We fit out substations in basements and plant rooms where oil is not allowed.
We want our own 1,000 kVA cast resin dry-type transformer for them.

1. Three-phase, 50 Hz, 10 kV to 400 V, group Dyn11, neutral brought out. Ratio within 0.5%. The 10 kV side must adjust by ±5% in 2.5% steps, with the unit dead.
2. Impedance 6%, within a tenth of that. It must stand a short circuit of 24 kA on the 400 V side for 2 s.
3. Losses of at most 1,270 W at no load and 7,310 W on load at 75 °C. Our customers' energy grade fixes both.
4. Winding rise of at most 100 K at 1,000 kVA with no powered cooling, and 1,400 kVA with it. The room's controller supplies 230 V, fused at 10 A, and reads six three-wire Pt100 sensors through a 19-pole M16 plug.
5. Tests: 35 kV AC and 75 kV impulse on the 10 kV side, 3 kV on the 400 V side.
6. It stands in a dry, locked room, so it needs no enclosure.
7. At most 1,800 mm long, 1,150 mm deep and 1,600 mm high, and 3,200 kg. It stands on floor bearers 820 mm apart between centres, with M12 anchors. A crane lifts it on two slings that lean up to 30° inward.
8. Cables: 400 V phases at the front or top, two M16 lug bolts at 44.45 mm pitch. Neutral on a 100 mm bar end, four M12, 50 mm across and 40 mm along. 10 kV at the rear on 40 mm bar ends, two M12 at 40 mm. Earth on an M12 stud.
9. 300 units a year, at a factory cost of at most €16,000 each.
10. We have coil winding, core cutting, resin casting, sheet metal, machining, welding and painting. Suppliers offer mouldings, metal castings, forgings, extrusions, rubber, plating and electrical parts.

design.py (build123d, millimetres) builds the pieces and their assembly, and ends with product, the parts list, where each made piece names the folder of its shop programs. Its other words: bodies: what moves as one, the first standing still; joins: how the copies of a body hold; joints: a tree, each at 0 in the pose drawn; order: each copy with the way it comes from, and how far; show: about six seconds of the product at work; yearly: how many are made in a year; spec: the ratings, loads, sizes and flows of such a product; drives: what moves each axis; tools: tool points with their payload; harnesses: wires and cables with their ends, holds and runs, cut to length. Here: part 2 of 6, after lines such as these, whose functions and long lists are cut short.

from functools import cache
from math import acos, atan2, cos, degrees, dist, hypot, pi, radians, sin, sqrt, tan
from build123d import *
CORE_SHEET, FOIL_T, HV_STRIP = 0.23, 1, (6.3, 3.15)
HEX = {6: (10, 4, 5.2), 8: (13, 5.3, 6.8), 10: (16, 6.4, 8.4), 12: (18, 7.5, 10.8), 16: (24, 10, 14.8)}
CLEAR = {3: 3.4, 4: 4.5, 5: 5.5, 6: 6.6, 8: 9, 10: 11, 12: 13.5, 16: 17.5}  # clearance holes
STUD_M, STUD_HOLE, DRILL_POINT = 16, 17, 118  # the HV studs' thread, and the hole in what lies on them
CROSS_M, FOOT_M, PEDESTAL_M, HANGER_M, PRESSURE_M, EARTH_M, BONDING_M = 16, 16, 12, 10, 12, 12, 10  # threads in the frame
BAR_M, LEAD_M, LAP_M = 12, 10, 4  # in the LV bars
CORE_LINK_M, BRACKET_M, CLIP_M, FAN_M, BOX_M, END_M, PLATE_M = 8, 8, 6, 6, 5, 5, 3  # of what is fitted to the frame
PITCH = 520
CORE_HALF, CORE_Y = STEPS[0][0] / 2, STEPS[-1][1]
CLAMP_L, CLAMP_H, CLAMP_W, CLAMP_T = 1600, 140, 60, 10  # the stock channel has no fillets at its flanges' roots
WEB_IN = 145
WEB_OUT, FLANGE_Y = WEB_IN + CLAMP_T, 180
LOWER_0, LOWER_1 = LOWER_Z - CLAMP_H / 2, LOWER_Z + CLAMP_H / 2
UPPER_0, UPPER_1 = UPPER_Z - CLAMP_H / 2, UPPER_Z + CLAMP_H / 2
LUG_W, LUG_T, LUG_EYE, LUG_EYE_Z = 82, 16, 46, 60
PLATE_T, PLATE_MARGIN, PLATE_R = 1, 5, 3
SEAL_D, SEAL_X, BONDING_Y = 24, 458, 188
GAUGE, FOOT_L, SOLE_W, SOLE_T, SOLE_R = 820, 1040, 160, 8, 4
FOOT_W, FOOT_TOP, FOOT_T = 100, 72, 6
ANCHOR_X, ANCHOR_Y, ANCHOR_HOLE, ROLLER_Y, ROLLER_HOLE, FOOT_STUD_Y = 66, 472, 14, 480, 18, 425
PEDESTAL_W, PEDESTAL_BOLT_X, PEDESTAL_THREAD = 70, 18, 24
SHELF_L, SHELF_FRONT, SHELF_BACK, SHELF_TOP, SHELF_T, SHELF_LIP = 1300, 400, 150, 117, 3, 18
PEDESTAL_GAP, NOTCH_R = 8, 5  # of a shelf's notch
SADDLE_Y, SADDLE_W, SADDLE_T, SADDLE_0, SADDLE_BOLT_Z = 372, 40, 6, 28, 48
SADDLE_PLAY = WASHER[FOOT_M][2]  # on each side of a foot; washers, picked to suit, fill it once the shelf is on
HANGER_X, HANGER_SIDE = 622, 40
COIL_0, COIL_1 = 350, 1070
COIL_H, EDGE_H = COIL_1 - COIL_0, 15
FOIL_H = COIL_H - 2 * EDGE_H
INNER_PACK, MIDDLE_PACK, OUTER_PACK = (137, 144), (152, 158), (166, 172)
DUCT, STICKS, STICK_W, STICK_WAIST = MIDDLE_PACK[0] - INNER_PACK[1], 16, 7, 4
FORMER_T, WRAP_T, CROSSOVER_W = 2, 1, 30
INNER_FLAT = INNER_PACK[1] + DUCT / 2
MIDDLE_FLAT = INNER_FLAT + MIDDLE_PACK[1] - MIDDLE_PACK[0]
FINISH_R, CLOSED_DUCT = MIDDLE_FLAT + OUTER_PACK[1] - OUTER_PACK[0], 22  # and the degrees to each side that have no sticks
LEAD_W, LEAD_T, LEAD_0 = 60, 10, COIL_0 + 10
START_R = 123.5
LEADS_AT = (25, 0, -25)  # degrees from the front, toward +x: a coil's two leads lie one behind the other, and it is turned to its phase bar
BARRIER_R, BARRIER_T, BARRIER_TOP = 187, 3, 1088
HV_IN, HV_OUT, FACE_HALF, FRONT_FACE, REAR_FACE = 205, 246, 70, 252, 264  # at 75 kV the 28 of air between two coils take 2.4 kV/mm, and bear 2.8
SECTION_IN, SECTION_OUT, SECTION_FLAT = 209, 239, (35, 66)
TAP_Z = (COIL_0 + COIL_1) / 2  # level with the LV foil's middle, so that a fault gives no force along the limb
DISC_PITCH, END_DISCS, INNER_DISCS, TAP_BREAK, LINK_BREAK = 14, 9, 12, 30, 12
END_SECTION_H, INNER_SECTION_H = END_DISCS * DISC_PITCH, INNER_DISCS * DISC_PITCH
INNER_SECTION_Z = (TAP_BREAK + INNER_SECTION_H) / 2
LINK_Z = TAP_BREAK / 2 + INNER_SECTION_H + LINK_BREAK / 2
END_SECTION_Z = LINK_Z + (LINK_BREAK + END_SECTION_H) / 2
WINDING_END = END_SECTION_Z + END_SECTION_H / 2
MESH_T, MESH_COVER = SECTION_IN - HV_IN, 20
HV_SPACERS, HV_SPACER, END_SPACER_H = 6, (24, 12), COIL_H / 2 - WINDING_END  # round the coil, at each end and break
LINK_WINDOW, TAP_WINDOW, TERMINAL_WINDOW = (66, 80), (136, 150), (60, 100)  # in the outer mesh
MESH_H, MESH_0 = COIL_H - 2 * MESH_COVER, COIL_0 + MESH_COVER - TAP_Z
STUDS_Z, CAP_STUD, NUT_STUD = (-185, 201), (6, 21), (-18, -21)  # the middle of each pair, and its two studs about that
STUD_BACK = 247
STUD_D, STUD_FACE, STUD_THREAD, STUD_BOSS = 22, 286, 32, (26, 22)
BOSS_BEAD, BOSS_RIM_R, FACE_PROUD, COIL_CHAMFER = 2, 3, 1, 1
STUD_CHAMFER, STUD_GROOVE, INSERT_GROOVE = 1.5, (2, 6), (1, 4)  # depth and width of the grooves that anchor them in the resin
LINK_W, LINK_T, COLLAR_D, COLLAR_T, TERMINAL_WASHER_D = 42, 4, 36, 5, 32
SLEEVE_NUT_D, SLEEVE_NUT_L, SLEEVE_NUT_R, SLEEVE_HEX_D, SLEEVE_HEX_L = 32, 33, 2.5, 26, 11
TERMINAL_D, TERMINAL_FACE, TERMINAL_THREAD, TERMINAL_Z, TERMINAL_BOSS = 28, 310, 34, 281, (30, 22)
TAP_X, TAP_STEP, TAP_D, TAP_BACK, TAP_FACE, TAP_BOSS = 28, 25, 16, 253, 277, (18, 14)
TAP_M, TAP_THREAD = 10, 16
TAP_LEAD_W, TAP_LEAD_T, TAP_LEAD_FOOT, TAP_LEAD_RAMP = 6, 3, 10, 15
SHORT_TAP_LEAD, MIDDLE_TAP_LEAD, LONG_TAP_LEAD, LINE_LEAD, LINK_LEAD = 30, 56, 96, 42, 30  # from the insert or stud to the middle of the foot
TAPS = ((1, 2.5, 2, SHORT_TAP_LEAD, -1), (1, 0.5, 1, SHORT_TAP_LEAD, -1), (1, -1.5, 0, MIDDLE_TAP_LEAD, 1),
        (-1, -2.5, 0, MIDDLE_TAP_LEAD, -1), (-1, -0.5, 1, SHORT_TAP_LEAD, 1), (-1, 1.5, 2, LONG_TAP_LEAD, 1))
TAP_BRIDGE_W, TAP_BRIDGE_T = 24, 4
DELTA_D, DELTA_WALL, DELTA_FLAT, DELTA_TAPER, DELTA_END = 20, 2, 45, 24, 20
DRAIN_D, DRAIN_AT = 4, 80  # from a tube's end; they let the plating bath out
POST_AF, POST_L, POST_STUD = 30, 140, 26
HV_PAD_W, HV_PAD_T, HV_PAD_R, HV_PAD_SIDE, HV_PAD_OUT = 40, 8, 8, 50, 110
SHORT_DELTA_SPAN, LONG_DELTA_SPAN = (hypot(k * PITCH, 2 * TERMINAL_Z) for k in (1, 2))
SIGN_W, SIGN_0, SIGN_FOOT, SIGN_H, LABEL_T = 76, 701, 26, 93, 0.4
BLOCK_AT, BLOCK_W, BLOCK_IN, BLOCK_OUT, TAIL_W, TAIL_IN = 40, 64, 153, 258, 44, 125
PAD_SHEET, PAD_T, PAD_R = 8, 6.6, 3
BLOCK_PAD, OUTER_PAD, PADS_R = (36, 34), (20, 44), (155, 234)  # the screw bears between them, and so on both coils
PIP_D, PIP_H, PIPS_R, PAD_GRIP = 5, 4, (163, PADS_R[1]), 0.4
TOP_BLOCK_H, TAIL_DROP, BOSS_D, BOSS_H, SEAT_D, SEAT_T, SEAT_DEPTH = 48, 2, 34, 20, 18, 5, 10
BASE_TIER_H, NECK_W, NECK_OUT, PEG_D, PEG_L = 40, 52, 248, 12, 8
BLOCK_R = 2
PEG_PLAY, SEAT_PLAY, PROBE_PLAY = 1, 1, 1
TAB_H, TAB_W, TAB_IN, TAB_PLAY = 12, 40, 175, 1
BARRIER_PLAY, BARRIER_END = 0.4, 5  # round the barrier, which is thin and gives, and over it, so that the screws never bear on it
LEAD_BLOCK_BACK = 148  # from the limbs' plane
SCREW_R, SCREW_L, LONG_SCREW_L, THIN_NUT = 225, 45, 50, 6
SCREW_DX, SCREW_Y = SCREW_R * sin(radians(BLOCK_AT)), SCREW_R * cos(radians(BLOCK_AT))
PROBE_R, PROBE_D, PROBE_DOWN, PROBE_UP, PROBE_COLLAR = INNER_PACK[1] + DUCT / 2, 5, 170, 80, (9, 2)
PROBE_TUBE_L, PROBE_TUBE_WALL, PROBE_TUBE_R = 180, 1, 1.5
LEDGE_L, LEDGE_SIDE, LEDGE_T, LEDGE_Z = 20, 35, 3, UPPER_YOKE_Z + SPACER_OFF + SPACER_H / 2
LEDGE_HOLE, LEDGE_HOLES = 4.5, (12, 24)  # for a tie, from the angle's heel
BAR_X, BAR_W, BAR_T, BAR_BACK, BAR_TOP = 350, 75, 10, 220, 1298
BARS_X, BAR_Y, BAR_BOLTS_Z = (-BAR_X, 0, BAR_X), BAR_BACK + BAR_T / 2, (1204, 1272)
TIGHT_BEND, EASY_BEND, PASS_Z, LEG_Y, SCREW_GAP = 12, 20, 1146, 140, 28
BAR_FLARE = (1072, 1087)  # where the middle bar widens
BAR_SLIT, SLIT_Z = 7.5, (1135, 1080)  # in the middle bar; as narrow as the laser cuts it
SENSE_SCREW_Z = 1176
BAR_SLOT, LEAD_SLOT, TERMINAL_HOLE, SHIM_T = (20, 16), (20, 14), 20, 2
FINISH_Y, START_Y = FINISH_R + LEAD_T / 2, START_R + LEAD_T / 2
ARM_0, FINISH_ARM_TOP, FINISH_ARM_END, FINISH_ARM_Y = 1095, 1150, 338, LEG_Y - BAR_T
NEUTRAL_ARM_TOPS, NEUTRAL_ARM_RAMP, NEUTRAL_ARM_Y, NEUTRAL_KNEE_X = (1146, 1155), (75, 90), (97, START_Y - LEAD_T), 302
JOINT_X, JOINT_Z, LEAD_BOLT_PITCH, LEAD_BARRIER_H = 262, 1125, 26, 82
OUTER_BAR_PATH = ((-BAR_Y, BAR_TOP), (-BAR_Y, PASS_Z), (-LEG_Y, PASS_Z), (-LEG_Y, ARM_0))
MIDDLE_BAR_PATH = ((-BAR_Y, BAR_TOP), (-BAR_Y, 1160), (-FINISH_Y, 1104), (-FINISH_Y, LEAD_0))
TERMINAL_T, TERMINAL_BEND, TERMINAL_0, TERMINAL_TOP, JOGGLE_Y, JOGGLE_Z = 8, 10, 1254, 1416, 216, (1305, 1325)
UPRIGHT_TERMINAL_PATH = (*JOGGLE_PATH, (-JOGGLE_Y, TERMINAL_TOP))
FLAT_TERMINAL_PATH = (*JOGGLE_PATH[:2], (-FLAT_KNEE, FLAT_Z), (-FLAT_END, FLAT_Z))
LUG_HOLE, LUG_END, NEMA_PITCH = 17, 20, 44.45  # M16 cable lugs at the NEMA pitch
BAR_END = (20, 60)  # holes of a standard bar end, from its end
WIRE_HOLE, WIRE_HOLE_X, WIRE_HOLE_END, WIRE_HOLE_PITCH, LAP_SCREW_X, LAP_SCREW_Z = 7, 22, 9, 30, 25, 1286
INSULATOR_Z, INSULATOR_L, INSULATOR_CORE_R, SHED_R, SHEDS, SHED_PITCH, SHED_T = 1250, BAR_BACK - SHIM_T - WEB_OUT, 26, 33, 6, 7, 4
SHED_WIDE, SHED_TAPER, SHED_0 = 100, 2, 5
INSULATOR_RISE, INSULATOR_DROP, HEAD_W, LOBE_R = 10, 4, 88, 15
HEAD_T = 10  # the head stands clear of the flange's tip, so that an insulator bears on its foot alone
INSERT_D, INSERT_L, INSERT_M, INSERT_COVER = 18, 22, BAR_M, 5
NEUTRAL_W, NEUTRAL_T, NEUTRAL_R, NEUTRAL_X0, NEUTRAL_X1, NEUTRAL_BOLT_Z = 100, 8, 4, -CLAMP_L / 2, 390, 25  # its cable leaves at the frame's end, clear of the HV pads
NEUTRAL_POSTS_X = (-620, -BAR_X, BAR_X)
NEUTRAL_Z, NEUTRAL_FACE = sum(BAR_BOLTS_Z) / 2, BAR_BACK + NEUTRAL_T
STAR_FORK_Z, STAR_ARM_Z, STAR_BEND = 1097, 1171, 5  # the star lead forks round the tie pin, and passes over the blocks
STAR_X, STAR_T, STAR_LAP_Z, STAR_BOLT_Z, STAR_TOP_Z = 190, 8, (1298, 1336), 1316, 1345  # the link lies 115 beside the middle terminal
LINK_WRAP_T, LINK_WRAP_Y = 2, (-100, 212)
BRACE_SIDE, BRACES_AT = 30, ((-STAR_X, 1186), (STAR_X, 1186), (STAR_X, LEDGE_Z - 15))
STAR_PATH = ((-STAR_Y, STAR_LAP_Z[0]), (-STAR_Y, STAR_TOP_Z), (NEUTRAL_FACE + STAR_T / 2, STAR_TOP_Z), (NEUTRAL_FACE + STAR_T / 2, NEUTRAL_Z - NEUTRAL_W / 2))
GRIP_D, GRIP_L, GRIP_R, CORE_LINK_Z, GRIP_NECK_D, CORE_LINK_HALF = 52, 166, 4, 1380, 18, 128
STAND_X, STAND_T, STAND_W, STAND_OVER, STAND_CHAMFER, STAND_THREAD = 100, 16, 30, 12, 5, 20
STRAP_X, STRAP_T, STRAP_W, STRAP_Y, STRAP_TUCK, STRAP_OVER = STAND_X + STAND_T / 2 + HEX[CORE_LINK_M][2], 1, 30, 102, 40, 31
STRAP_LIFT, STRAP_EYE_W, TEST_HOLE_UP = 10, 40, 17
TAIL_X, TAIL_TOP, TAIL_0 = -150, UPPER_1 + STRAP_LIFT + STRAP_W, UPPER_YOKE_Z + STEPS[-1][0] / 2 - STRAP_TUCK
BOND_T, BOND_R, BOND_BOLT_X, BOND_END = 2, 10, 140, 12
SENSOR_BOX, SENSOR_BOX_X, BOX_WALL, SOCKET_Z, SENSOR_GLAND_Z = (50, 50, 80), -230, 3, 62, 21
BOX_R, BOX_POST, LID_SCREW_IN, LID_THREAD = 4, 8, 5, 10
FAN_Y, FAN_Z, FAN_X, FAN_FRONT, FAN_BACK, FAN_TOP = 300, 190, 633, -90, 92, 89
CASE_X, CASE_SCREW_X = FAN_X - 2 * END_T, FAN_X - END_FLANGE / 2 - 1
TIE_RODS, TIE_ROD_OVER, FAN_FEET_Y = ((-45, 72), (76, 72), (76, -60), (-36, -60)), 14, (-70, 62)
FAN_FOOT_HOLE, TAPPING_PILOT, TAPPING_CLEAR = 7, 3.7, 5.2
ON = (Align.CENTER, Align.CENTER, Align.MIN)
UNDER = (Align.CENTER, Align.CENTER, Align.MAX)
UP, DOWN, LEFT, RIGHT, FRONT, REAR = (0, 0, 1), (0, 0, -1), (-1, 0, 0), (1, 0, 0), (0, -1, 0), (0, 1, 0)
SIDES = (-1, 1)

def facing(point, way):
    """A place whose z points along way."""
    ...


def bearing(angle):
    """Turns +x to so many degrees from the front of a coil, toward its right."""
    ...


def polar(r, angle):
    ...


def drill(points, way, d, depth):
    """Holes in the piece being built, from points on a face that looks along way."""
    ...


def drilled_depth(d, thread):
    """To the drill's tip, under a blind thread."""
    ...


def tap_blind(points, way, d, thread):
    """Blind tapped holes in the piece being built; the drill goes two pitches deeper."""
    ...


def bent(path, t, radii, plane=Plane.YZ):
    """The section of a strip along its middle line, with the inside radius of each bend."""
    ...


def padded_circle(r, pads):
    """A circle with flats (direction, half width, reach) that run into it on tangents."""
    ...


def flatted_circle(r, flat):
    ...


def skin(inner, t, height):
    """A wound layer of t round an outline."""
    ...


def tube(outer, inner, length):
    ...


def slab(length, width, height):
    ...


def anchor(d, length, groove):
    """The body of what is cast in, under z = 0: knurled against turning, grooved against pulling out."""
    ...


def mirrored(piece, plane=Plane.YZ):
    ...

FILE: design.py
@cache
def make_lifting_lug():
    with BuildPart() as lug:
        with BuildSketch():
            Rectangle(LUG_W, LUG_EYE_Z, align=(Align.CENTER, Align.MIN))
            with Locations((0, LUG_EYE_Z)):
                Circle(LUG_W / 2)
                Circle(LUG_EYE / 2, mode=Mode.SUBTRACT)
        extrude(amount=LUG_T / 2, both=True)
    return lug.part


@cache
def make_foot_sole():
    with BuildPart() as sole:
        with BuildSketch():
            RectangleRounded(SOLE_W, FOOT_L, SOLE_R)
            with GridLocations(2 * ANCHOR_X, 2 * ANCHOR_Y, 2, 2):
                Circle(ANCHOR_HOLE / 2, mode=Mode.SUBTRACT)  # M12 anchors
            with GridLocations(0, 2 * ROLLER_Y, 1, 2):
                Circle(ROLLER_HOLE / 2, mode=Mode.SUBTRACT)  # the pivot of a roller
        extrude(amount=SOLE_T)
    return sole.part


def arch(half, bottom, top, t):
    """The section of an upturned U."""
    x, z = half - t / 2, top - t / 2
    return bent(((-x, bottom), (-x, z), (x, z), (x, bottom)), t, (t, t), Plane.XZ)


@cache
def make_foot_channel():
    section = arch(FOOT_W / 2, SOLE_T, FOOT_TOP, FOOT_T)
    with BuildPart() as channel:
        extrude(section, amount=FOOT_L / 2, both=True)
        drill([(0, s * ROLLER_Y, FOOT_TOP) for s in SIDES], UP, ROLLER_HOLE, FOOT_T)
        drill([(0, s * FOOT_STUD_Y, FOOT_TOP) for s in SIDES], UP, CLEAR[FOOT_M], FOOT_T)
        drill([(FOOT_W / 2, s * SADDLE_Y, SADDLE_BOLT_Z) for s in SIDES], RIGHT, CLEAR[FOOT_M], FOOT_W)
    return channel.part


@cache
def make_pedestal():
    with BuildPart() as pedestal:
        Box(PEDESTAL_W, CLAMP_W, LOWER_0 - FOOT_TOP, align=UNDER)
        tap_blind([(s * PEDESTAL_BOLT_X, WEB_IN + CLAMP_W / 2 - FLANGE_Y, 0) for s in SIDES], UP, PEDESTAL_M, PEDESTAL_THREAD)
    return pedestal.part


def pan_section(half, t, lip, plane):
    """Across a folded pan whose floor lies under 0."""
    x = half - t / 2
    return bent(((-x, -lip), (-x, -t / 2), (x, -t / 2), (x, -lip)), t, (t, t), plane)


@cache
def make_fan_shelf():
    fold, lip_y = 2 * SHELF_T, SHELF_T / 2 - SHELF_FRONT
    across = pan_section(SHELF_L / 2, SHELF_T, SHELF_LIP, Plane.XZ.offset(SHELF_BACK))
    along = bent(((lip_y, -SHELF_LIP), (lip_y, -SHELF_T / 2), (-SHELF_BACK, -SHELF_T / 2)), SHELF_T, (SHELF_T,))
    with BuildPart() as shelf:
        extrude(across, amount=SHELF_FRONT - SHELF_BACK - fold, dir=FRONT)
        extrude(along, amount=SHELF_L / 2 - fold, both=True)
        with BuildSketch():
            with Locations((0, -WEB_IN)), GridLocations(GAUGE, 0, 2, 1):
                RectangleRounded(PEDESTAL_W + 2 * PEDESTAL_GAP, 2 * (CLAMP_W + PEDESTAL_GAP), NOTCH_R)
        extrude(amount=-SHELF_T, mode=Mode.SUBTRACT)
        drill([(s * HANGER_X, -FLANGE_Y, 0) for s in SIDES], UP, CLEAR[HANGER_M], SHELF_T)
        drill([(s * CASE_SCREW_X, y - FAN_Y, 0) for s in SIDES for y in FAN_FEET_Y], UP, FAN_FOOT_HOLE, SHELF_T)
    return shelf.part


@cache
def make_shelf_saddle():
    half = FOOT_W / 2 + SADDLE_PLAY + SADDLE_T
    section = arch(half, SADDLE_0, SHELF_TOP - SHELF_T, SADDLE_T)
    with BuildPart() as saddle:
        extrude(section, amount=SADDLE_W / 2, both=True)
        drill([(half, 0, SADDLE_BOLT_Z)], RIGHT, CLEAR[FOOT_M], 2 * half)
    return saddle.part


@cache
def make_shelf_hanger():
    with BuildPart() as hanger:
        Box(HANGER_SIDE, HANGER_SIDE, LOWER_0 - SHELF_TOP, align=ON)
        Hole(CLEAR[HANGER_M] / 2)
    return hanger.part


@cache
def make_plate(width, height):
    with BuildPart() as plate:
        with BuildSketch():
            RectangleRounded(width, height, PLATE_R)
            with GridLocations(width - 2 * PLATE_MARGIN, height - 2 * PLATE_MARGIN, 2, 2):
                Circle(CLEAR[PLATE_M] / 2, mode=Mode.SUBTRACT)
        extrude(amount=PLATE_T)
    return plate.part


@cache
def make_test_seal():
    with BuildPart() as seal:
        Cylinder(SEAL_D / 2, LABEL_T, align=ON)
    return seal.part


# ---------------------------------------------------------------- LV coil; its leads lie toward +x


@cache
def make_lv_former():
    return skin(flatted_circle(INNER_PACK[0] - FORMER_T, START_R - FORMER_T), FORMER_T, COIL_H)


def ring(outline, eye, height):
    with BuildPart() as piece:
        with BuildSketch():
            add(outline)
            add(eye, mode=Mode.SUBTRACT)
        extrude(amount=height)
    return piece.part


def disc(r):
    with BuildSketch() as outline:
        Circle(r)
    return outline.sketch


def inner_ring(height):
    return ring(disc(INNER_PACK[1]), flatted_circle(INNER_PACK[0], START_R + LEAD_T), height)


def middle_ring(height):
    return ring(flatted_circle(MIDDLE_PACK[1], MIDDLE_FLAT), flatted_circle(MIDDLE_PACK[0], INNER_FLAT), height)


def outer_ring(height):
    return ring(flatted_circle(OUTER_PACK[1], FINISH_R), flatted_circle(OUTER_PACK[0], MIDDLE_FLAT), height)


@cache
def make_inner_foil_pack():
    return inner_ring(FOIL_H)


@cache
def make_middle_foil_pack():
    turns = middle_ring(FOIL_H)
    with BuildPart() as pack:
        with BuildSketch():
            # The foil crosses the inner duct where this is narrowest
            Rectangle(INNER_FLAT, CROSSOVER_W, align=(Align.MIN, Align.CENTER))
            Circle(INNER_PACK[1], mode=Mode.SUBTRACT)
        extrude(amount=FOIL_H)
        add(turns)
    return pack.part


@cache
def make_outer_foil_pack():
    return outer_ring(FOIL_H)


@cache
def make_inner_edge_strip():
    return inner_ring(EDGE_H)


@cache
def make_middle_edge_strip():
    return middle_ring(EDGE_H)


@cache
def make_outer_edge_strip():
    return outer_ring(EDGE_H)


@cache
def make_duct_stick():
    with BuildPart() as stick:
        with BuildSketch():
            Rectangle(DUCT, STICK_W)
            with GridLocations(0, STICK_W, 1, 2):
                Rectangle(DUCT / 2, STICK_W - STICK_WAIST, mode=Mode.SUBTRACT)
        extrude(amount=COIL_H)
    return stick.part


@cache
def make_probe_tube():
    """It is wound into the inner duct, and keeps the cooling air off the probe's tip."""
    with BuildPart() as pocket:
        with BuildSketch():
            RectangleRounded(DUCT, DUCT, PROBE_TUBE_R)
            offset(amount=-PROBE_TUBE_WALL, mode=Mode.SUBTRACT)
        extrude(amount=-PROBE_TUBE_L)
    return pocket.part


@cache
def make_lv_wrap():
    pack, half = flatted_circle(OUTER_PACK[1], FINISH_R), sqrt(OUTER_PACK[1] ** 2 - FINISH_R**2)
    with BuildSketch() as girth:
        add(pack)
        Polygon((FINISH_R, -half), (FINISH_R + LEAD_T, -LEAD_W / 2), (FINISH_R + LEAD_T, LEAD_W / 2), (FINISH_R, half), align=None)
    return skin(girth.sketch, WRAP_T, COIL_H)


@cache
def make_barrier():
    return tube(2 * (BARRIER_R + BARRIER_T), 2 * BARRIER_R, BARRIER_TOP - COIL_0 + PAD_T)


# ---------------------------------------------------------------- LV leads and bars, at their height over the floor

NEUTRAL_BOLTS_Z = [NEUTRAL_Z + s * NEUTRAL_BOLT_Z for s in SIDES]
STAR_BOLTS_X = [STAR_X + s * LEAD_BOLT_PITCH / 2 for s in SIDES]
JOINT_BOLTS = [(i * JOINT_X, JOINT_Z + s * LEAD_BOLT_PITCH / 2) for i in SIDES for s in SIDES]
LEFT_LEADS = Plane(bearing(LEADS_AT[0]))  # x outward through the left coil's leads, y along them
INSULATOR_INSERTS = [facing((0, 0, 0), DOWN), *[Pos(0, z - INSULATOR_Z, INSULATOR_L) for z in BAR_BOLTS_Z]]


def lead_plan(r, y):
    """About the left coil's axis: the middle line of a lead that lies at r, from its far edge to where it comes to y."""
    edge, along = LEFT_LEADS.from_local_coords((r, -LEAD_W / 2)), LEFT_LEADS.y_dir
    return [(p.X, p.Y) for p in (edge, edge + along * ((-y - edge.Y) / along.Y))]


def lead_with_arm(plan, top):
    """A strip that is as long as the coil, and has an arm at its head."""
    section = bent(plan, LEAD_T, [TIGHT_BEND] * (len(plan) - 2), Plane.XY.offset(LEAD_0))
    with BuildPart() as lead:
        extrude(section, amount=top - LEAD_0, dir=UP)
        with Locations(Location(LEFT_LEADS) * Pos(0, LEAD_W / 2)):
            Box(PITCH, PITCH, ARM_0, align=Align.MIN, mode=Mode.SUBTRACT)
    return lead.part


@cache
def make_finish_lead_a():
    """The left coil's outer lead; its phase bar is silver brazed to the arm"""
    return lead_with_arm([*lead_plan(FINISH_Y, FINISH_ARM_Y), (PITCH - FINISH_ARM_END, -FINISH_ARM_Y)], FINISH_ARM_TOP)


@cache
def make_finish_lead_c():
    return mirrored(make_finish_lead_a())


@cache
def make_neutral_lead_a():
    """The left coil's inner lead. It is low where it passes under the yoke's edge"""
    (corner_y, lap_y), (low, high), (start, end) = NEUTRAL_ARM_Y, NEUTRAL_ARM_TOPS, NEUTRAL_ARM_RAMP
    plan = [*lead_plan(START_Y, corner_y), (PITCH - NEUTRAL_KNEE_X, -lap_y), (PITCH - JOINT_X + LEAD_W / 2, -lap_y)]
    strip, along = lead_with_arm(plan, high), Vector(plan[2]) - Vector(plan[1])
    with BuildPart() as lead:
        add(strip)
        with BuildSketch(Plane(Vector(plan[1]), x_dir=along, z_dir=along.cross(Vector(UP)))):
            Polygon((-2 * LEAD_W, low), (start, low), (end, high), (-2 * LEAD_W, high), align=None)
        extrude(amount=LEAD_W, both=True, mode=Mode.SUBTRACT)
        drill([(PITCH + x, -START_R, z) for x, z in JOINT_BOLTS[:2]], FRONT, CLEAR[LEAD_M], LEAD_T)
    return lead.part


@cache
def make_neutral_lead_c():
    return mirrored(make_neutral_lead_a())


@cache
def make_lead_barrier():
    """On an outer coil's inner lead, where this rises past the tie plate"""
    return slab(LEAD_W, LEAD_BARRIER_H, FORMER_T)


@cache
def make_star_lead():
    """The middle coil's inner lead. Its arms take the outer coils' leads, and a riser goes up between yoke and clamp to the star link"""
    path = ((0, LEAD_0), (0, STAR_FORK_Z), (STAR_ARM_Z - STAR_FORK_Z, STAR_ARM_Z), (JOINT_X, STAR_ARM_Z), (JOINT_X, ARM_0))
    arm = bent(path, LEAD_W, [STAR_BEND] * 3, Plane.XY)
    with BuildPart() as lead:
        with BuildSketch(Plane.XZ.offset(START_R)):
            add(arm)
            mirror(about=Plane.YZ)
            with Locations((STAR_X, STAR_ARM_Z)):
                Rectangle(LEAD_W, STAR_LAP_Z[1] - STAR_ARM_Z, align=(Align.CENTER, Align.MIN))
            with Locations(*JOINT_BOLTS):
                SlotOverall(*LEAD_SLOT, mode=Mode.SUBTRACT)
            with Locations(*[(x, STAR_BOLT_Z) for x in STAR_BOLTS_X]):
                SlotOverall(*LEAD_SLOT, rotation=90, mode=Mode.SUBTRACT)
        extrude(amount=LEAD_T)
    return lead.part


@cache
def make_star_brace():
    """Braces on the clamp and on the yoke, sawn to suit, hold the star lead against the force of a fault"""
    return slab(BRACE_SIDE, BRACE_SIDE, WEB_IN - START_R - LEAD_T)


@cache
def make_yoke_brace():
    return slab(BRACE_SIDE, BRACE_SIDE, START_R - CORE_Y)

@cache
def make_star_link():
    """It passes over the yoke, not through a window, so that the coils have whole turns"""
    section = bent(STAR_PATH, STAR_T, (TERMINAL_BEND,) * 2)
    with BuildPart() as link:
        extrude(section, amount=BAR_W / 2, both=True)
        drill([(x - STAR_X, -START_R, STAR_BOLT_Z) for x in STAR_BOLTS_X], FRONT, CLEAR[LEAD_M], STAR_T)
        drill([(0, NEUTRAL_FACE, z) for z in NEUTRAL_BOLTS_Z], FRONT, CLEAR[BAR_M], STAR_T)
    return link.part


@cache
def make_link_wrap():
    """Glass tape over the star link's coat, wherever a customer's bar or cable could come to lie on it"""
    with BuildSketch() as girth:
        Rectangle(BAR_W, STAR_T)
    return skin(girth.sketch, LINK_WRAP_T, LINK_WRAP_Y[1] - LINK_WRAP_Y[0])


@cache
def make_neutral_bar():
    with BuildPart() as bar:
        with BuildSketch():
            with Locations(((NEUTRAL_X0 + NEUTRAL_X1) / 2, 0)):
                RectangleRounded(NEUTRAL_X1 - NEUTRAL_X0, NEUTRAL_W, NEUTRAL_R)
            # A bar end 100 for the neutral cable
            with Locations(*[(NEUTRAL_X0 + back, 0) for back in BAR_END]), GridLocations(0, 2 * NEUTRAL_BOLT_Z, 1, 2):
                Circle(CLEAR[BAR_M] / 2, mode=Mode.SUBTRACT)
            with Locations(*[(x, 0) for x in NEUTRAL_POSTS_X]), GridLocations(0, BAR_BOLTS_Z[1] - BAR_BOLTS_Z[0], 1, 2):
                Circle(CLEAR[BAR_M] / 2, mode=Mode.SUBTRACT)
            with Locations((STAR_X, 0)), GridLocations(0, 2 * NEUTRAL_BOLT_Z, 1, 2):
                SlotOverall(*BAR_SLOT, mode=Mode.SUBTRACT)
        extrude(amount=NEUTRAL_T)
    return bar.part


def with_bar_head(strip):
    """Slots for the insulator's bolts, and tapped holes for the small screws."""
    with BuildPart() as bar:
        add(strip)
        with BuildSketch(Plane.XZ.offset(BAR_BACK)), Locations(*[(0, z) for z in BAR_BOLTS_Z]):
            SlotOverall(*BAR_SLOT, rotation=90)
        extrude(amount=BAR_T, mode=Mode.SUBTRACT)
        drill([(0, -BAR_BACK, SENSE_SCREW_Z), *[(s * LAP_SCREW_X, -BAR_BACK, LAP_SCREW_Z) for s in SIDES]], REAR, LAP_M, BAR_T)
    return bar.part


@cache
def make_phase_bar_a():
    section = bent(OUTER_BAR_PATH, BAR_T, (EASY_BEND, TIGHT_BEND))
    with BuildPart() as bar:
        extrude(section, amount=BAR_W / 2, both=True)
        # Clearance round the pressure screw
        with BuildSketch(Plane.XY.offset(PASS_Z)):
            with Locations((BAR_X - PITCH + SCREW_DX - BAR_W / 2, -SCREW_Y)):
                SlotCenterToCenter(BAR_W, SCREW_GAP)
        extrude(amount=BAR_T, both=True, mode=Mode.SUBTRACT)
    return with_bar_head(bar.part)


@cache
def make_phase_bar_b():
    """One with the outer lead of the middle coil."""
    section, (high, low) = bent(MIDDLE_BAR_PATH, BAR_T, (EASY_BEND, EASY_BEND)), map(Vector, MIDDLE_BAR_PATH[1:3])
    slit = bent((low + (high - low) * ((SLIT_Z[0] - low.Y) / (high.Y - low.Y)), low, (low.X, SLIT_Z[1])), 2 * BAR_T, (EASY_BEND - BAR_T / 2,))
    edge = [(LEAD_W / 2, LEAD_0), (LEAD_W / 2, BAR_FLARE[0]), (BAR_W / 2, BAR_FLARE[1]), (BAR_W / 2, BAR_TOP)]
    with BuildPart() as bar:
        extrude(section, amount=BAR_W / 2, both=True)
        with BuildSketch(Plane.XZ):
            Polygon(*edge, *[(-x, z) for x, z in edge[::-1]], align=None)
        extrude(amount=BAR_BACK + BAR_T, mode=Mode.INTERSECT)
        extrude(slit, amount=BAR_SLIT / 2, both=True, mode=Mode.SUBTRACT)
    return with_bar_head(bar.part)


@cache
def make_phase_bar_c():
    return mirrored(make_phase_bar_a())


def terminal_plate(path, way, back):
    """A joggled plate; its holes lie in the face that looks along way, and count from its end along back."""
    section = bent(path, TERMINAL_T, (TERMINAL_BEND, TERMINAL_BEND))
    tip, back = Vector(0, *path[-1]) + Vector(way) * (TERMINAL_T / 2), Vector(back)
    with BuildPart() as plate:
        extrude(section, amount=BAR_W / 2, both=True)
        drill([tip + back * (LUG_END + k * NEMA_PITCH) for k in range(2)], way, LUG_HOLE, TERMINAL_T)
        drill([tip + back * (WIRE_HOLE_END + k * WIRE_HOLE_PITCH) + Vector(s * WIRE_HOLE_X, 0, 0) for k in range(3) for s in SIDES], way, WIRE_HOLE, TERMINAL_T)
        drill([(0, -BAR_BACK - BAR_T, BAR_BOLTS_Z[1])], REAR, TERMINAL_HOLE, TERMINAL_T)
        drill([(s * LAP_SCREW_X, -BAR_BACK - BAR_T, LAP_SCREW_Z) for s in SIDES], REAR, CLEAR[LAP_M], TERMINAL_T)
    return plate.part


@cache
def make_upright_terminal():
    return terminal_plate(UPRIGHT_TERMINAL_PATH, FRONT, DOWN)


@cache
def make_flat_terminal():
    return terminal_plate(FLAT_TERMINAL_PATH, UP, FRONT)


@cache
def make_bar_insulator():
    """It stands on z = 0 and leans up, toward +y, to carry the bar's two bolts."""
    lean = lambda z: z / (INSULATOR_L - HEAD_T) * INSULATOR_RISE - INSULATOR_DROP
    insert = anchor(INSERT_D, INSERT_L, INSERT_GROOVE)
    with BuildPart() as insulator:
        for z in (0, INSULATOR_L - HEAD_T):
            with BuildSketch(Plane.XY.offset(z)), Locations((0, lean(z))):
                Circle(INSULATOR_CORE_R)
        loft()
        for k in range(SHEDS):
            z = SHED_0 + k * SHED_PITCH
            with BuildSketch(Plane.XY.offset(z)), Locations((0, lean(z))):
                SlotOverall(SHED_WIDE - k * SHED_TAPER, 2 * SHED_R)
            extrude(amount=SHED_T)
        with BuildSketch(Plane.XY.offset(INSULATOR_L)), Locations((0, BAR_BOLTS_Z[1] - INSULATOR_Z)):
            SlotOverall(HEAD_W, 2 * SHED_R)
        extrude(amount=-HEAD_T)
        with BuildSketch(Plane.XY.offset(INSULATOR_L)), Locations((0, NEUTRAL_Z - INSULATOR_Z)):
            SlotCenterToCenter(BAR_BOLTS_Z[1] - BAR_BOLTS_Z[0], 2 * LOBE_R, rotation=90)
        extrude(amount=-INSERT_L - INSERT_COVER)
        with Locations(*INSULATOR_INSERTS):
            add(insert, mode=Mode.SUBTRACT)
    return insulator.part


@cache
def make_bar_shim():
    return link(BAR_BOLTS_Z[1] - BAR_BOLTS_Z[0], 2 * LOBE_R, SHIM_T, CLEAR[BAR_M])


@cache
def make_insulator_insert():
    """Tapped through"""
    body = anchor(INSERT_D, INSERT_L, INSERT_GROOVE)
    with BuildPart() as insert:
        add(body)
        Hole(INSERT_M / 2)
    return insert.part


# ---------------------------------------------------------------- HV coil, about its tap break


def lead_place(x, z, foot_z, reach, side):
    """From the back of an insert or stud, it leans so far that its foot lies at foot_z."""
    return Pos(x, 0, z) * Rot(0, side * degrees(acos((foot_z - z) / reach)), 0)


def tap_lead_place(section, up, discs, reach, side):
    """Its foot lies on the section's last turn, or on the crossover between two double discs."""
    return lead_place(section * TAP_X, up * TAP_STEP, section * (TAP_BREAK / 2 + discs * DISC_PITCH), reach, side)


END_SECTIONS = [Pos(0, 0, s * END_SECTION_Z) for s in SIDES]
INNER_SECTIONS = [Pos(0, 0, s * INNER_SECTION_Z) for s in SIDES]
MESHES = [Pos(0, 0, MESH_0)]
# Six spacers stand under the winding on the mould's floor, six over it under the lid, and six in each break
END_SPACERS, LINK_SPACERS, TAP_SPACERS = ([Rot(0, 0, k * 360 / HV_SPACERS) * Pos((SECTION_IN + SECTION_OUT) / 2, 0, z) for z in heights for k in range(HV_SPACERS)]
                                          for heights in ([s * (WINDING_END + END_SPACER_H / 2) for s in SIDES], (-LINK_Z, LINK_Z), (0,)))
CAP_STUDS, NUT_STUDS = ([facing((x, -STUD_FACE, pair + z), FRONT) for pair in STUDS_Z] for x, z in (CAP_STUD, NUT_STUD))
LINE_TERMINALS = [facing((0, TERMINAL_FACE, s * TERMINAL_Z), REAR) for s in SIDES]
TAP_INSERTS = [facing((section * TAP_X, TAP_FACE, up * TAP_STEP), REAR) for section, up, *_ in TAPS]
TAP_LEADS = {"Short tap lead": SHORT_TAP_LEAD, "Middle tap lead": MIDDLE_TAP_LEAD, "Long tap lead": LONG_TAP_LEAD}
SHORT_TAP_LEADS, MIDDLE_TAP_LEADS, LONG_TAP_LEADS = ([tap_lead_place(*tap) for tap in TAPS if tap[3] == reach] for reach in TAP_LEADS.values())
# Terminals and studs stand clear of the discs, and one lead joins each to the end turn of its section
LINE_LEADS = [lead_place(0, s * TERMINAL_Z, s * WINDING_END, LINE_LEAD, 1) for s in SIDES]
LINK_LEADS = [lead_place(x, pair + z, s * LINK_Z + above * (LINK_BREAK + HV_STRIP[0]) / 2, LINK_LEAD, -above) * Rot(0, 0, 180)
              for (x, z), above in ((CAP_STUD, 1), (NUT_STUD, -1)) for pair, s in zip(STUDS_Z, SIDES)]


def section_outline():
    return padded_circle(SECTION_OUT, [(90, SECTION_FLAT[1], SECTION_OUT), (270, SECTION_FLAT[0], SECTION_OUT)])


def section_of_winding(height):
    """The room that its discs fill, with the resin and the crossovers between them"""
    outline = section_outline()
    with BuildPart() as section:
        with BuildSketch():
            add(outline)
            Circle(SECTION_IN, mode=Mode.SUBTRACT)
        extrude(amount=height / 2, both=True)
    return section.part


@cache
def make_hv_end_section():
    return section_of_winding(END_SECTION_H)


@cache
def make_hv_inner_section():
    return section_of_winding(INNER_SECTION_H)


@cache
def make_inner_mesh():
    """Three turns of glass prepreg mesh, tight on the mould's mandrel, which so centres the sections that are wound on it."""
    return tube(2 * SECTION_IN, 2 * HV_IN, MESH_H)


def hv_spacer(height):
    """Cast beforehand of the body's own resin, and roughened, so that it becomes one with it"""
    with BuildPart() as spacer:
        Box(*HV_SPACER, height)
    return spacer.part


@cache
def make_end_spacer():
    return hv_spacer(END_SPACER_H)


@cache
def make_link_spacer():
    return hv_spacer(LINK_BREAK)


@cache
def make_tap_spacer():
    return hv_spacer(TAP_BREAK)


@cache
def make_outer_mesh():
    """Three turns of the same mesh round the sections, cut out for studs and tap leads. It keeps the resin's wall from cracking"""
    wrap = skin(section_outline(), MESH_T, MESH_H)
    windows = ((FRONT, LINK_WINDOW, STUDS_Z), (REAR, TERMINAL_WINDOW, (-TERMINAL_Z, TERMINAL_Z)), (REAR, TAP_WINDOW, (0,)))
    with BuildPart() as mesh:
        add(wrap)
        for way, size, heights in windows:
            with BuildSketch(Plane.XZ), Locations(*[(0, z - MESH_0) for z in heights]):
                Rectangle(*size)
            extrude(amount=HV_OUT, dir=way, mode=Mode.SUBTRACT)
    return mesh.part


def cast_in_stud(d, length, thread):
    body = anchor(d, length, STUD_GROOVE)
    with BuildPart() as stud:
        Cylinder(STUD_M / 2, thread, align=ON)
        chamfer(stud.edges().sort_by(Axis.Z)[-1], STUD_CHAMFER)
        add(body)
    return stud.part


@cache
def make_link_stud():
    return cast_in_stud(STUD_D, STUD_FACE - STUD_BACK, STUD_THREAD)


@cache
def make_line_terminal():
    return cast_in_stud(TERMINAL_D, TERMINAL_FACE - TAP_BACK, TERMINAL_THREAD)


@cache
def make_tap_insert():
    body = anchor(TAP_D, TAP_FACE - TAP_BACK, INSERT_GROOVE)
    with BuildPart() as insert:
        add(body)
        tap_blind([(0, 0, 0)], UP, TAP_M, TAP_THREAD)
    return insert.part


def tap_lead_path(reach, back=TAP_BACK):
    low, high, length = SECTION_OUT + TAP_LEAD_T / 2, back - TAP_LEAD_T / 2, reach + TAP_LEAD_FOOT / 2
    return ((high, -TAP_D / 2), (high, length - TAP_LEAD_FOOT - TAP_LEAD_RAMP), (low, length - TAP_LEAD_FOOT), (low, length))


def tap_lead(reach, back=TAP_BACK):
    section = bent(tap_lead_path(reach, back), TAP_LEAD_T, (TAP_LEAD_T, TAP_LEAD_T))
    with BuildPart() as lead:
        extrude(section, amount=TAP_LEAD_W / 2, both=True)
    return lead.part


@cache
def make_short_tap_lead():
    return tap_lead(SHORT_TAP_LEAD)


@cache
def make_middle_tap_lead():
    return tap_lead(MIDDLE_TAP_LEAD)


@cache
def make_long_tap_lead():
    return tap_lead(LONG_TAP_LEAD)


@cache
def make_line_lead():
    return tap_lead(LINE_LEAD)


@cache
def make_link_lead():
    return tap_lead(LINK_LEAD, STUD_BACK)


def boss(radii, height):
    """A cone with a rounded rim and a bead at its root; the contact face, at z = 0, stands proud of it."""
    root, top = radii
    with BuildPart() as cone:
        with BuildSketch(Plane.XZ) as profile:
            Polygon((0, -height), (root + BOSS_BEAD, -height), (root, BOSS_BEAD - height), (top, -FACE_PROUD), (0, -FACE_PROUD), align=None)
            fillet(profile.vertices().sort_by_distance((top, -FACE_PROUD, 0))[0], BOSS_RIM_R)
        revolve(axis=Axis.Z)
    return cone.part


def hv_supports():
    """The insulation that is cast into an HV body: each piece and its places."""
    return [(make_inner_mesh(), MESHES), (make_outer_mesh(), MESHES), (make_end_spacer(), END_SPACERS), (make_link_spacer(), LINK_SPACERS), (make_tap_spacer(), TAP_SPACERS)]


def hv_conductors():
    """The metal that is cast into an HV body: each piece and its places."""
    return [(make_hv_end_section(), END_SECTIONS), (make_hv_inner_section(), INNER_SECTIONS), (make_link_stud(), CAP_STUDS + NUT_STUDS),
            (make_line_terminal(), LINE_TERMINALS), (make_tap_insert(), TAP_INSERTS), (make_line_lead(), LINE_LEADS), (make_link_lead(), LINK_LEADS),
            (make_short_tap_lead(), SHORT_TAP_LEADS), (make_middle_tap_lead(), MIDDLE_TAP_LEADS), (make_long_tap_lead(), LONG_TAP_LEADS)]


@cache
def make_hv_body():
    """Filled epoxy, cast under vacuum."""
    outline = padded_circle(HV_OUT, [(90, FACE_HALF, REAR_FACE), (270, FACE_HALF, FRONT_FACE)])
    bosses = [(boss(STUD_BOSS, STUD_FACE - FRONT_FACE), CAP_STUDS + NUT_STUDS), (boss(TERMINAL_BOSS, TERMINAL_FACE - REAR_FACE), LINE_TERMINALS),
              (boss(TAP_BOSS, TAP_FACE - REAR_FACE), TAP_INSERTS)]
    inserts = [*hv_supports(), *hv_conductors()]
    with BuildPart() as body:
        with BuildSketch(Plane.XY.offset(COIL_0 - TAP_Z)):
            add(outline)
            Circle(HV_IN, mode=Mode.SUBTRACT)
        extrude(amount=COIL_H)
        chamfer(body.edges().group_by(Axis.Z)[0] + body.edges().group_by(Axis.Z)[-1], COIL_CHAMFER)
        for cone, places in bosses:
            with Locations(*places):
                add(cone)
        for insert, places in inserts:
            with Locations(*places):
                add(insert, mode=Mode.SUBTRACT)
        with Locations(*TAP_INSERTS):
            Cylinder(TAP_M / 2, drilled_depth(TAP_M, TAP_THREAD), align=UNDER, mode=Mode.SUBTRACT)
    return body.part


def link(span, width, t, hole):
    with BuildPart() as strap:
        with BuildSketch():
            SlotCenterToCenter(span, width)
            with GridLocations(span, 0, 2, 1):
                Circle(hole / 2, mode=Mode.SUBTRACT)
        extrude(amount=t)
    return strap.part


@cache
def make_series_link():
    return link(dist(CAP_STUD, NUT_STUD), LINK_W, LINK_T, STUD_HOLE)


@cache
def make_tap_bridge():
    return link(hypot(2 * TAP_X, TAP_STEP), TAP_BRIDGE_W, TAP_BRIDGE_T, CLEAR[TAP_M])


@cache
def make_stud_collar():
    return tube(COLLAR_D, STUD_HOLE, COLLAR_T)


@cache
def make_terminal_washer():
    return tube(TERMINAL_WASHER_D, STUD_HOLE, HV_PAD_T)


@cache
def make_sleeve_nut():
    with BuildPart() as nut:
        Cylinder(SLEEVE_NUT_D / 2, SLEEVE_NUT_L - SLEEVE_HEX_L, align=ON)
        fillet(nut.edges().sort_by(Axis.Z)[-1], SLEEVE_NUT_R)
        with BuildSketch():
            RegularPolygon(HEX[STUD_M][0] / 2, 6, major_radius=False)
            Circle(SLEEVE_HEX_D / 2, mode=Mode.INTERSECT)
        extrude(amount=SLEEVE_NUT_L)
        Hole(STUD_M / 2)
    return nut.part


@cache
def make_delta_post():
    """Holds the long delta tube clear of the short ones"""
    with BuildPart() as post:
        Cylinder(STUD_M / 2, POST_L + POST_STUD, align=ON)
        chamfer(post.edges().sort_by(Axis.Z)[-1], STUD_CHAMFER)
        with BuildSketch():
            RegularPolygon(POST_AF / 2, 6, major_radius=False)
        extrude(amount=POST_L)
        tap_blind([(0, 0, 0)], DOWN, STUD_M, STUD_THREAD)
    return post.part


def delta_tube(span):
    """Along x, with both ends pressed flat"""
    thick, wide = 2 * DELTA_WALL, round(pi * (DELTA_D - DELTA_WALL) / 2 + DELTA_WALL, 1)
    flat_x = span / 2 + DELTA_END - DELTA_FLAT
    round_x = flat_x - DELTA_TAPER
    with BuildPart() as piece:
        with BuildSketch(Plane.YZ.offset(flat_x)):
            SlotOverall(wide, thick)
        extrude(amount=DELTA_FLAT)
        with BuildSketch(Plane.YZ.offset(flat_x)):
            SlotOverall(wide, thick)
        with BuildSketch(Plane.YZ.offset(round_x)):
            SlotOverall(DELTA_D + 0.1, DELTA_D - 0.1)
        loft()
        with BuildSketch(Plane.YZ):
            Circle(DELTA_D / 2)
            Circle(DELTA_D / 2 - DELTA_WALL, mode=Mode.SUBTRACT)
        extrude(amount=round_x)
        drill([(span / 2, 0, thick / 2)], UP, STUD_HOLE, thick)
        drill([(span / 2 + DELTA_END - DRAIN_AT, 0, DELTA_D / 2)], UP, DRAIN_D, DELTA_D)
        mirror(about=Plane.YZ)
    return piece.part


@cache
def make_short_delta_tube():
    return delta_tube(SHORT_DELTA_SPAN)


@cache
def make_long_delta_tube():
    return delta_tube(LONG_DELTA_SPAN)


@cache
def make_hv_pad():
    """A bar end 40 for the cable's lug"""
    section = bent(((HV_PAD_W / 2, HV_PAD_T / 2), (-HV_PAD_SIDE, HV_PAD_T / 2), (-HV_PAD_SIDE, HV_PAD_OUT)), HV_PAD_T, (TIGHT_BEND,), Plane.XZ)
    with BuildPart() as pad:
        extrude(section, amount=HV_PAD_W / 2, both=True)
        fillet(pad.edges().filter_by(Axis.X).group_by(Axis.Z)[-1] + pad.edges().filter_by(Axis.Z).group_by(Axis.X)[-1], HV_PAD_R)
        drill([(0, 0, HV_PAD_T)], UP, STUD_HOLE, HV_PAD_T)
        drill([(-HV_PAD_SIDE - HV_PAD_T / 2, 0, HV_PAD_OUT - back) for back in BAR_END], LEFT, CLEAR[BAR_M], HV_PAD_T)
    return pad.part


@cache
def make_warning_sign():
    with BuildPart() as sign:
        with BuildSketch() as outline:
            with Locations((0, SIGN_FOOT - 3)):
                Polygon((-SIGN_W / 2 - 3, 0), (SIGN_W / 2 + 3, 0), (0, SIGN_H - SIGN_FOOT + 8), align=None)
            fillet(outline.vertices(), 4)
            RectangleRounded(SIGN_W, SIGN_FOOT, 2, align=(Align.CENTER, Align.MIN))
        extrude(amount=LABEL_T)
    return sign.part


# ---------------------------------------------------------------- blocks, along +x from the coil's axis


def radial_box(r0, r1, width, z0, z1):
    with Locations(((r0 + r1) / 2, 0, z0)):
        Box(r1 - r0, width, z1 - z0, align=ON)


def tabs(whole=True):
    """One tab lies between the barrier and the HV coil, the other between the LV coil and the barrier. A lead block has only half of the first."""
    with BuildSketch() as outline:
        Circle(HV_IN - TAB_PLAY)
        Circle(BARRIER_R + BARRIER_T + BARRIER_PLAY, mode=Mode.SUBTRACT)
        if whole:
            Circle(BARRIER_R - TAB_PLAY)
            Circle(TAB_IN, mode=Mode.SUBTRACT)
        else:
            split(bisect_by=Plane.XZ)
        Rectangle(HV_IN, TAB_W, align=(Align.MIN, Align.CENTER), mode=Mode.INTERSECT)
    return outline.sketch


@cache
def make_lower_block():
    top, outline = COIL_0 - PAD_T - LOWER_1, tabs()
    with BuildPart() as block:
        radial_box(BLOCK_IN, BLOCK_OUT, BLOCK_W, 0, BASE_TIER_H)
        fillet(block.edges().filter_by(Axis.Z), BLOCK_R)
        radial_box(BLOCK_IN, NECK_OUT, NECK_W, BASE_TIER_H, top)
        radial_box(TAIL_IN, BLOCK_IN, TAIL_W, TAIL_DROP, top)
        extrude(Pos(0, 0, top) * outline, amount=PAD_T + TAB_H, dir=UP)
        with Locations((SCREW_R, 0)):
            Cylinder(PEG_D / 2, PEG_L, align=UNDER)
        with Locations(*[(r, 0, top) for r in PIPS_R]):
            Cylinder(PIP_D / 2, PIP_H, align=ON)
    return block.part


def top_block(start, outline, pips):
    """From start outward, with tabs of that outline, a slot for the barrier, pips for its pads and a boss for its screw."""
    with BuildPart() as block:
        radial_box(start, BLOCK_OUT, BLOCK_W, PAD_T, TOP_BLOCK_H)
        fillet(block.edges().filter_by(Axis.Z), BLOCK_R)
        with BuildSketch():
            Circle(BARRIER_R + BARRIER_T + BARRIER_PLAY)
            Circle(BARRIER_R - TAB_PLAY, mode=Mode.SUBTRACT)
        extrude(amount=BARRIER_TOP - COIL_1 + BARRIER_END, mode=Mode.SUBTRACT)
        extrude(Pos(0, 0, PAD_T) * outline, amount=PAD_T + TAB_H, dir=DOWN)
        with Locations(*[(r, 0, PAD_T) for r in pips]):
            Cylinder(PIP_D / 2, PIP_H, align=UNDER)
        with Locations((SCREW_R, 0, TOP_BLOCK_H)):
            Cylinder(BOSS_D / 2, BOSS_H, align=ON)
        drill([(SCREW_R, 0, TOP_BLOCK_H + BOSS_H)], UP, SEAT_D + SEAT_PLAY, SEAT_DEPTH)
    return block.part


@cache
def make_upper_block():
    body = top_block(BLOCK_IN, tabs(), PIPS_R)
    with BuildPart() as block:
        add(body)
        radial_box(TAIL_IN, BLOCK_IN, TAIL_W, PAD_T, TOP_BLOCK_H - TAIL_DROP)
        drill([(PROBE_R, 0, TOP_BLOCK_H)], UP, PROBE_D + PROBE_PLAY, TOP_BLOCK_H)
    return block.part


@cache
def make_lead_block_a():
    """An upper block that is cut away behind for the coil's leads. It bears on the HV coil only, by one pad under its screw"""
    body = top_block(TAB_IN, tabs(whole=False), [SCREW_R])
    with BuildPart() as block:
        add(body)
        split(bisect_by=Plane(polar(LEAD_BLOCK_BACK, -BLOCK_AT), z_dir=polar(1, -BLOCK_AT)))
    return block.part


@cache
def make_lead_block_c():
    return mirrored(make_lead_block_a(), Plane.XZ)


@cache
def make_block_pad():
    with BuildPart() as pad:
        with BuildSketch():
            RectangleRounded(*BLOCK_PAD, PAD_R)
            with Locations((PROBE_R - PADS_R[0], 0)):
                Circle((PROBE_D - PAD_GRIP) / 2, mode=Mode.SUBTRACT)  # grips a probe
            with Locations((PIPS_R[0] - PADS_R[0], 0)):
                Circle((PIP_D - PAD_GRIP) / 2, mode=Mode.SUBTRACT)  # grips its block's pip
        extrude(amount=PAD_SHEET)
    return pad.part


@cache
def make_outer_pad():
    with BuildPart() as pad:
        with BuildSketch():
            RectangleRounded(*OUTER_PAD, PAD_R)
            Circle((PIP_D - PAD_GRIP) / 2, mode=Mode.SUBTRACT)
        extrude(amount=PAD_SHEET)
    return pad.part


@cache
def make_screw_seat():
    with BuildPart() as seat:
        Cylinder(SEAT_D / 2, SEAT_T, align=UNDER)
    return seat.part


@cache
def make_probe():
    with BuildPart() as probe:
        with Locations((0, 0, -PROBE_DOWN)):
            Cylinder(PROBE_D / 2, PROBE_DOWN + PROBE_UP, align=ON)
        Cylinder(PROBE_COLLAR[0] / 2, PROBE_COLLAR[1], align=ON)
    return probe.part


@cache
def make_lead_ledge():
    """An angle that the probes' leads are tied to. On a clamp it lies level with the yoke spacers"""
    with BuildPart() as ledge:
        with BuildSketch():
            Rectangle(LEDGE_SIDE, LEDGE_T, align=Align.MIN)
            Rectangle(LEDGE_T, LEDGE_SIDE, align=Align.MIN)
        extrude(amount=LEDGE_L / 2, both=True)
        drill([(x, 0, 0) for x in LEDGE_HOLES], FRONT, LEDGE_HOLE, LEDGE_T)
    return ledge.part


# ---------------------------------------------------------------- core earthing and boxes


@cache
def make_core_link_grip():
    """Black resin, cast round the copper rod that earths the core."""
    with BuildPart() as grip:
        Cylinder(GRIP_D / 2, GRIP_L)
        fillet(grip.edges().filter_by(GeomType.CIRCLE), GRIP_R)
        Cylinder(GRIP_NECK_D / 2, 2 * STAND_X - STAND_T)
        Cylinder(CORE_LINK_M / 2, 2 * STAND_X, mode=Mode.SUBTRACT)
    return grip.part


@cache
def make_core_link_stand():
    with BuildPart() as stand:
        Box(STAND_T, STAND_W, CORE_LINK_Z - UPPER_1 + STAND_OVER, align=ON)
        chamfer(stand.edges().filter_by(Axis.X).group_by(Axis.Z)[-1], STAND_CHAMFER)
        drill([(STAND_T / 2, 0, CORE_LINK_Z - UPPER_1)], RIGHT, CLEAR[CORE_LINK_M], STAND_T)
        tap_blind([(0, 0, 0)], DOWN, CORE_LINK_M, STAND_THREAD)
    return stand.part


@cache
def make_core_tail():
    """About its bolt; its foot lies between the yoke's sheets"""
    with BuildPart() as tail:
        with BuildSketch():
            with Locations((0, STRAP_W / 2)):
                Rectangle(STRAP_W, TAIL_TOP - TAIL_0, align=(Align.CENTER, Align.MAX))
            Circle(CLEAR[CORE_LINK_M] / 2, mode=Mode.SUBTRACT)
        extrude(amount=STRAP_T)
    return tail.part

@cache
def make_core_strap():
    """About the link's axis: its arm is bolted to the core's tail."""
    tail_x, tail_y, arm = TAIL_X + STRAP_X, STRAP_Y + STRAP_T - FLANGE_Y, TAIL_TOP - STRAP_W - CORE_LINK_Z
    path = ((tail_x - STRAP_W / 2, tail_y + STRAP_T / 2), (-STRAP_T / 2, tail_y + STRAP_T / 2), (-STRAP_T / 2, 0))
    corner = bent(path, STRAP_T, (STRAP_T,), Plane.XY.offset(arm))
    with BuildPart() as strap:
        extrude(corner, amount=STRAP_W, dir=UP)
        drill([(tail_x, tail_y, arm + STRAP_W / 2)], FRONT, CLEAR[CORE_LINK_M], STRAP_T)
        with BuildSketch(Plane.YZ):
            with Locations((0, (arm + STRAP_OVER) / 2)):
                SlotOverall(STRAP_OVER - arm, STRAP_EYE_W, rotation=90)
            Circle(CLEAR[CORE_LINK_M] / 2, mode=Mode.SUBTRACT)
            with Locations((0, TEST_HOLE_UP)):
                Circle(CLEAR[CORE_LINK_M] / 2, mode=Mode.SUBTRACT)  # for a test lead
        extrude(amount=-STRAP_T)
    return strap.part


@cache
def make_bonding_strap():
    foot, reach = UPPER_1 - CORE_LINK_Z, BOND_BOLT_X - STRAP_X
    section = bent(((BOND_T / 2, BOND_END), (BOND_T / 2, foot + BOND_T / 2), (reach + BOND_END, foot + BOND_T / 2)), BOND_T, (BOND_T,), Plane.XZ)
    with BuildPart() as strap:
        extrude(section, amount=STRAP_W / 2, both=True)
        fillet(strap.edges().filter_by(Axis.X).group_by(Axis.Z)[-1], BOND_R)
        drill([(0, 0, 0)], LEFT, CLEAR[CORE_LINK_M], BOND_T)
        drill([(reach, 0, foot)], DOWN, CLEAR[CORE_LINK_M], BOND_T)
    return strap.part


def open_box(width, height, depth):
    """A moulded box on z = 0, open toward +z, with a screw post in each corner."""
    with BuildPart() as box:
        with BuildSketch():
            RectangleRounded(width, height, BOX_R)
        extrude(amount=depth - BOX_WALL)
        with BuildSketch(Plane.XY.offset(BOX_WALL)):
            Rectangle(width - 2 * BOX_WALL, height - 2 * BOX_WALL)
            with GridLocations(width - 2 * LID_SCREW_IN, height - 2 * LID_SCREW_IN, 2, 2):
                Rectangle(BOX_POST, BOX_POST, mode=Mode.SUBTRACT)
        extrude(amount=depth, mode=Mode.SUBTRACT)
        drill(lid_screws(width, height, depth - BOX_WALL), UP, 3, LID_THREAD)
    return box.part
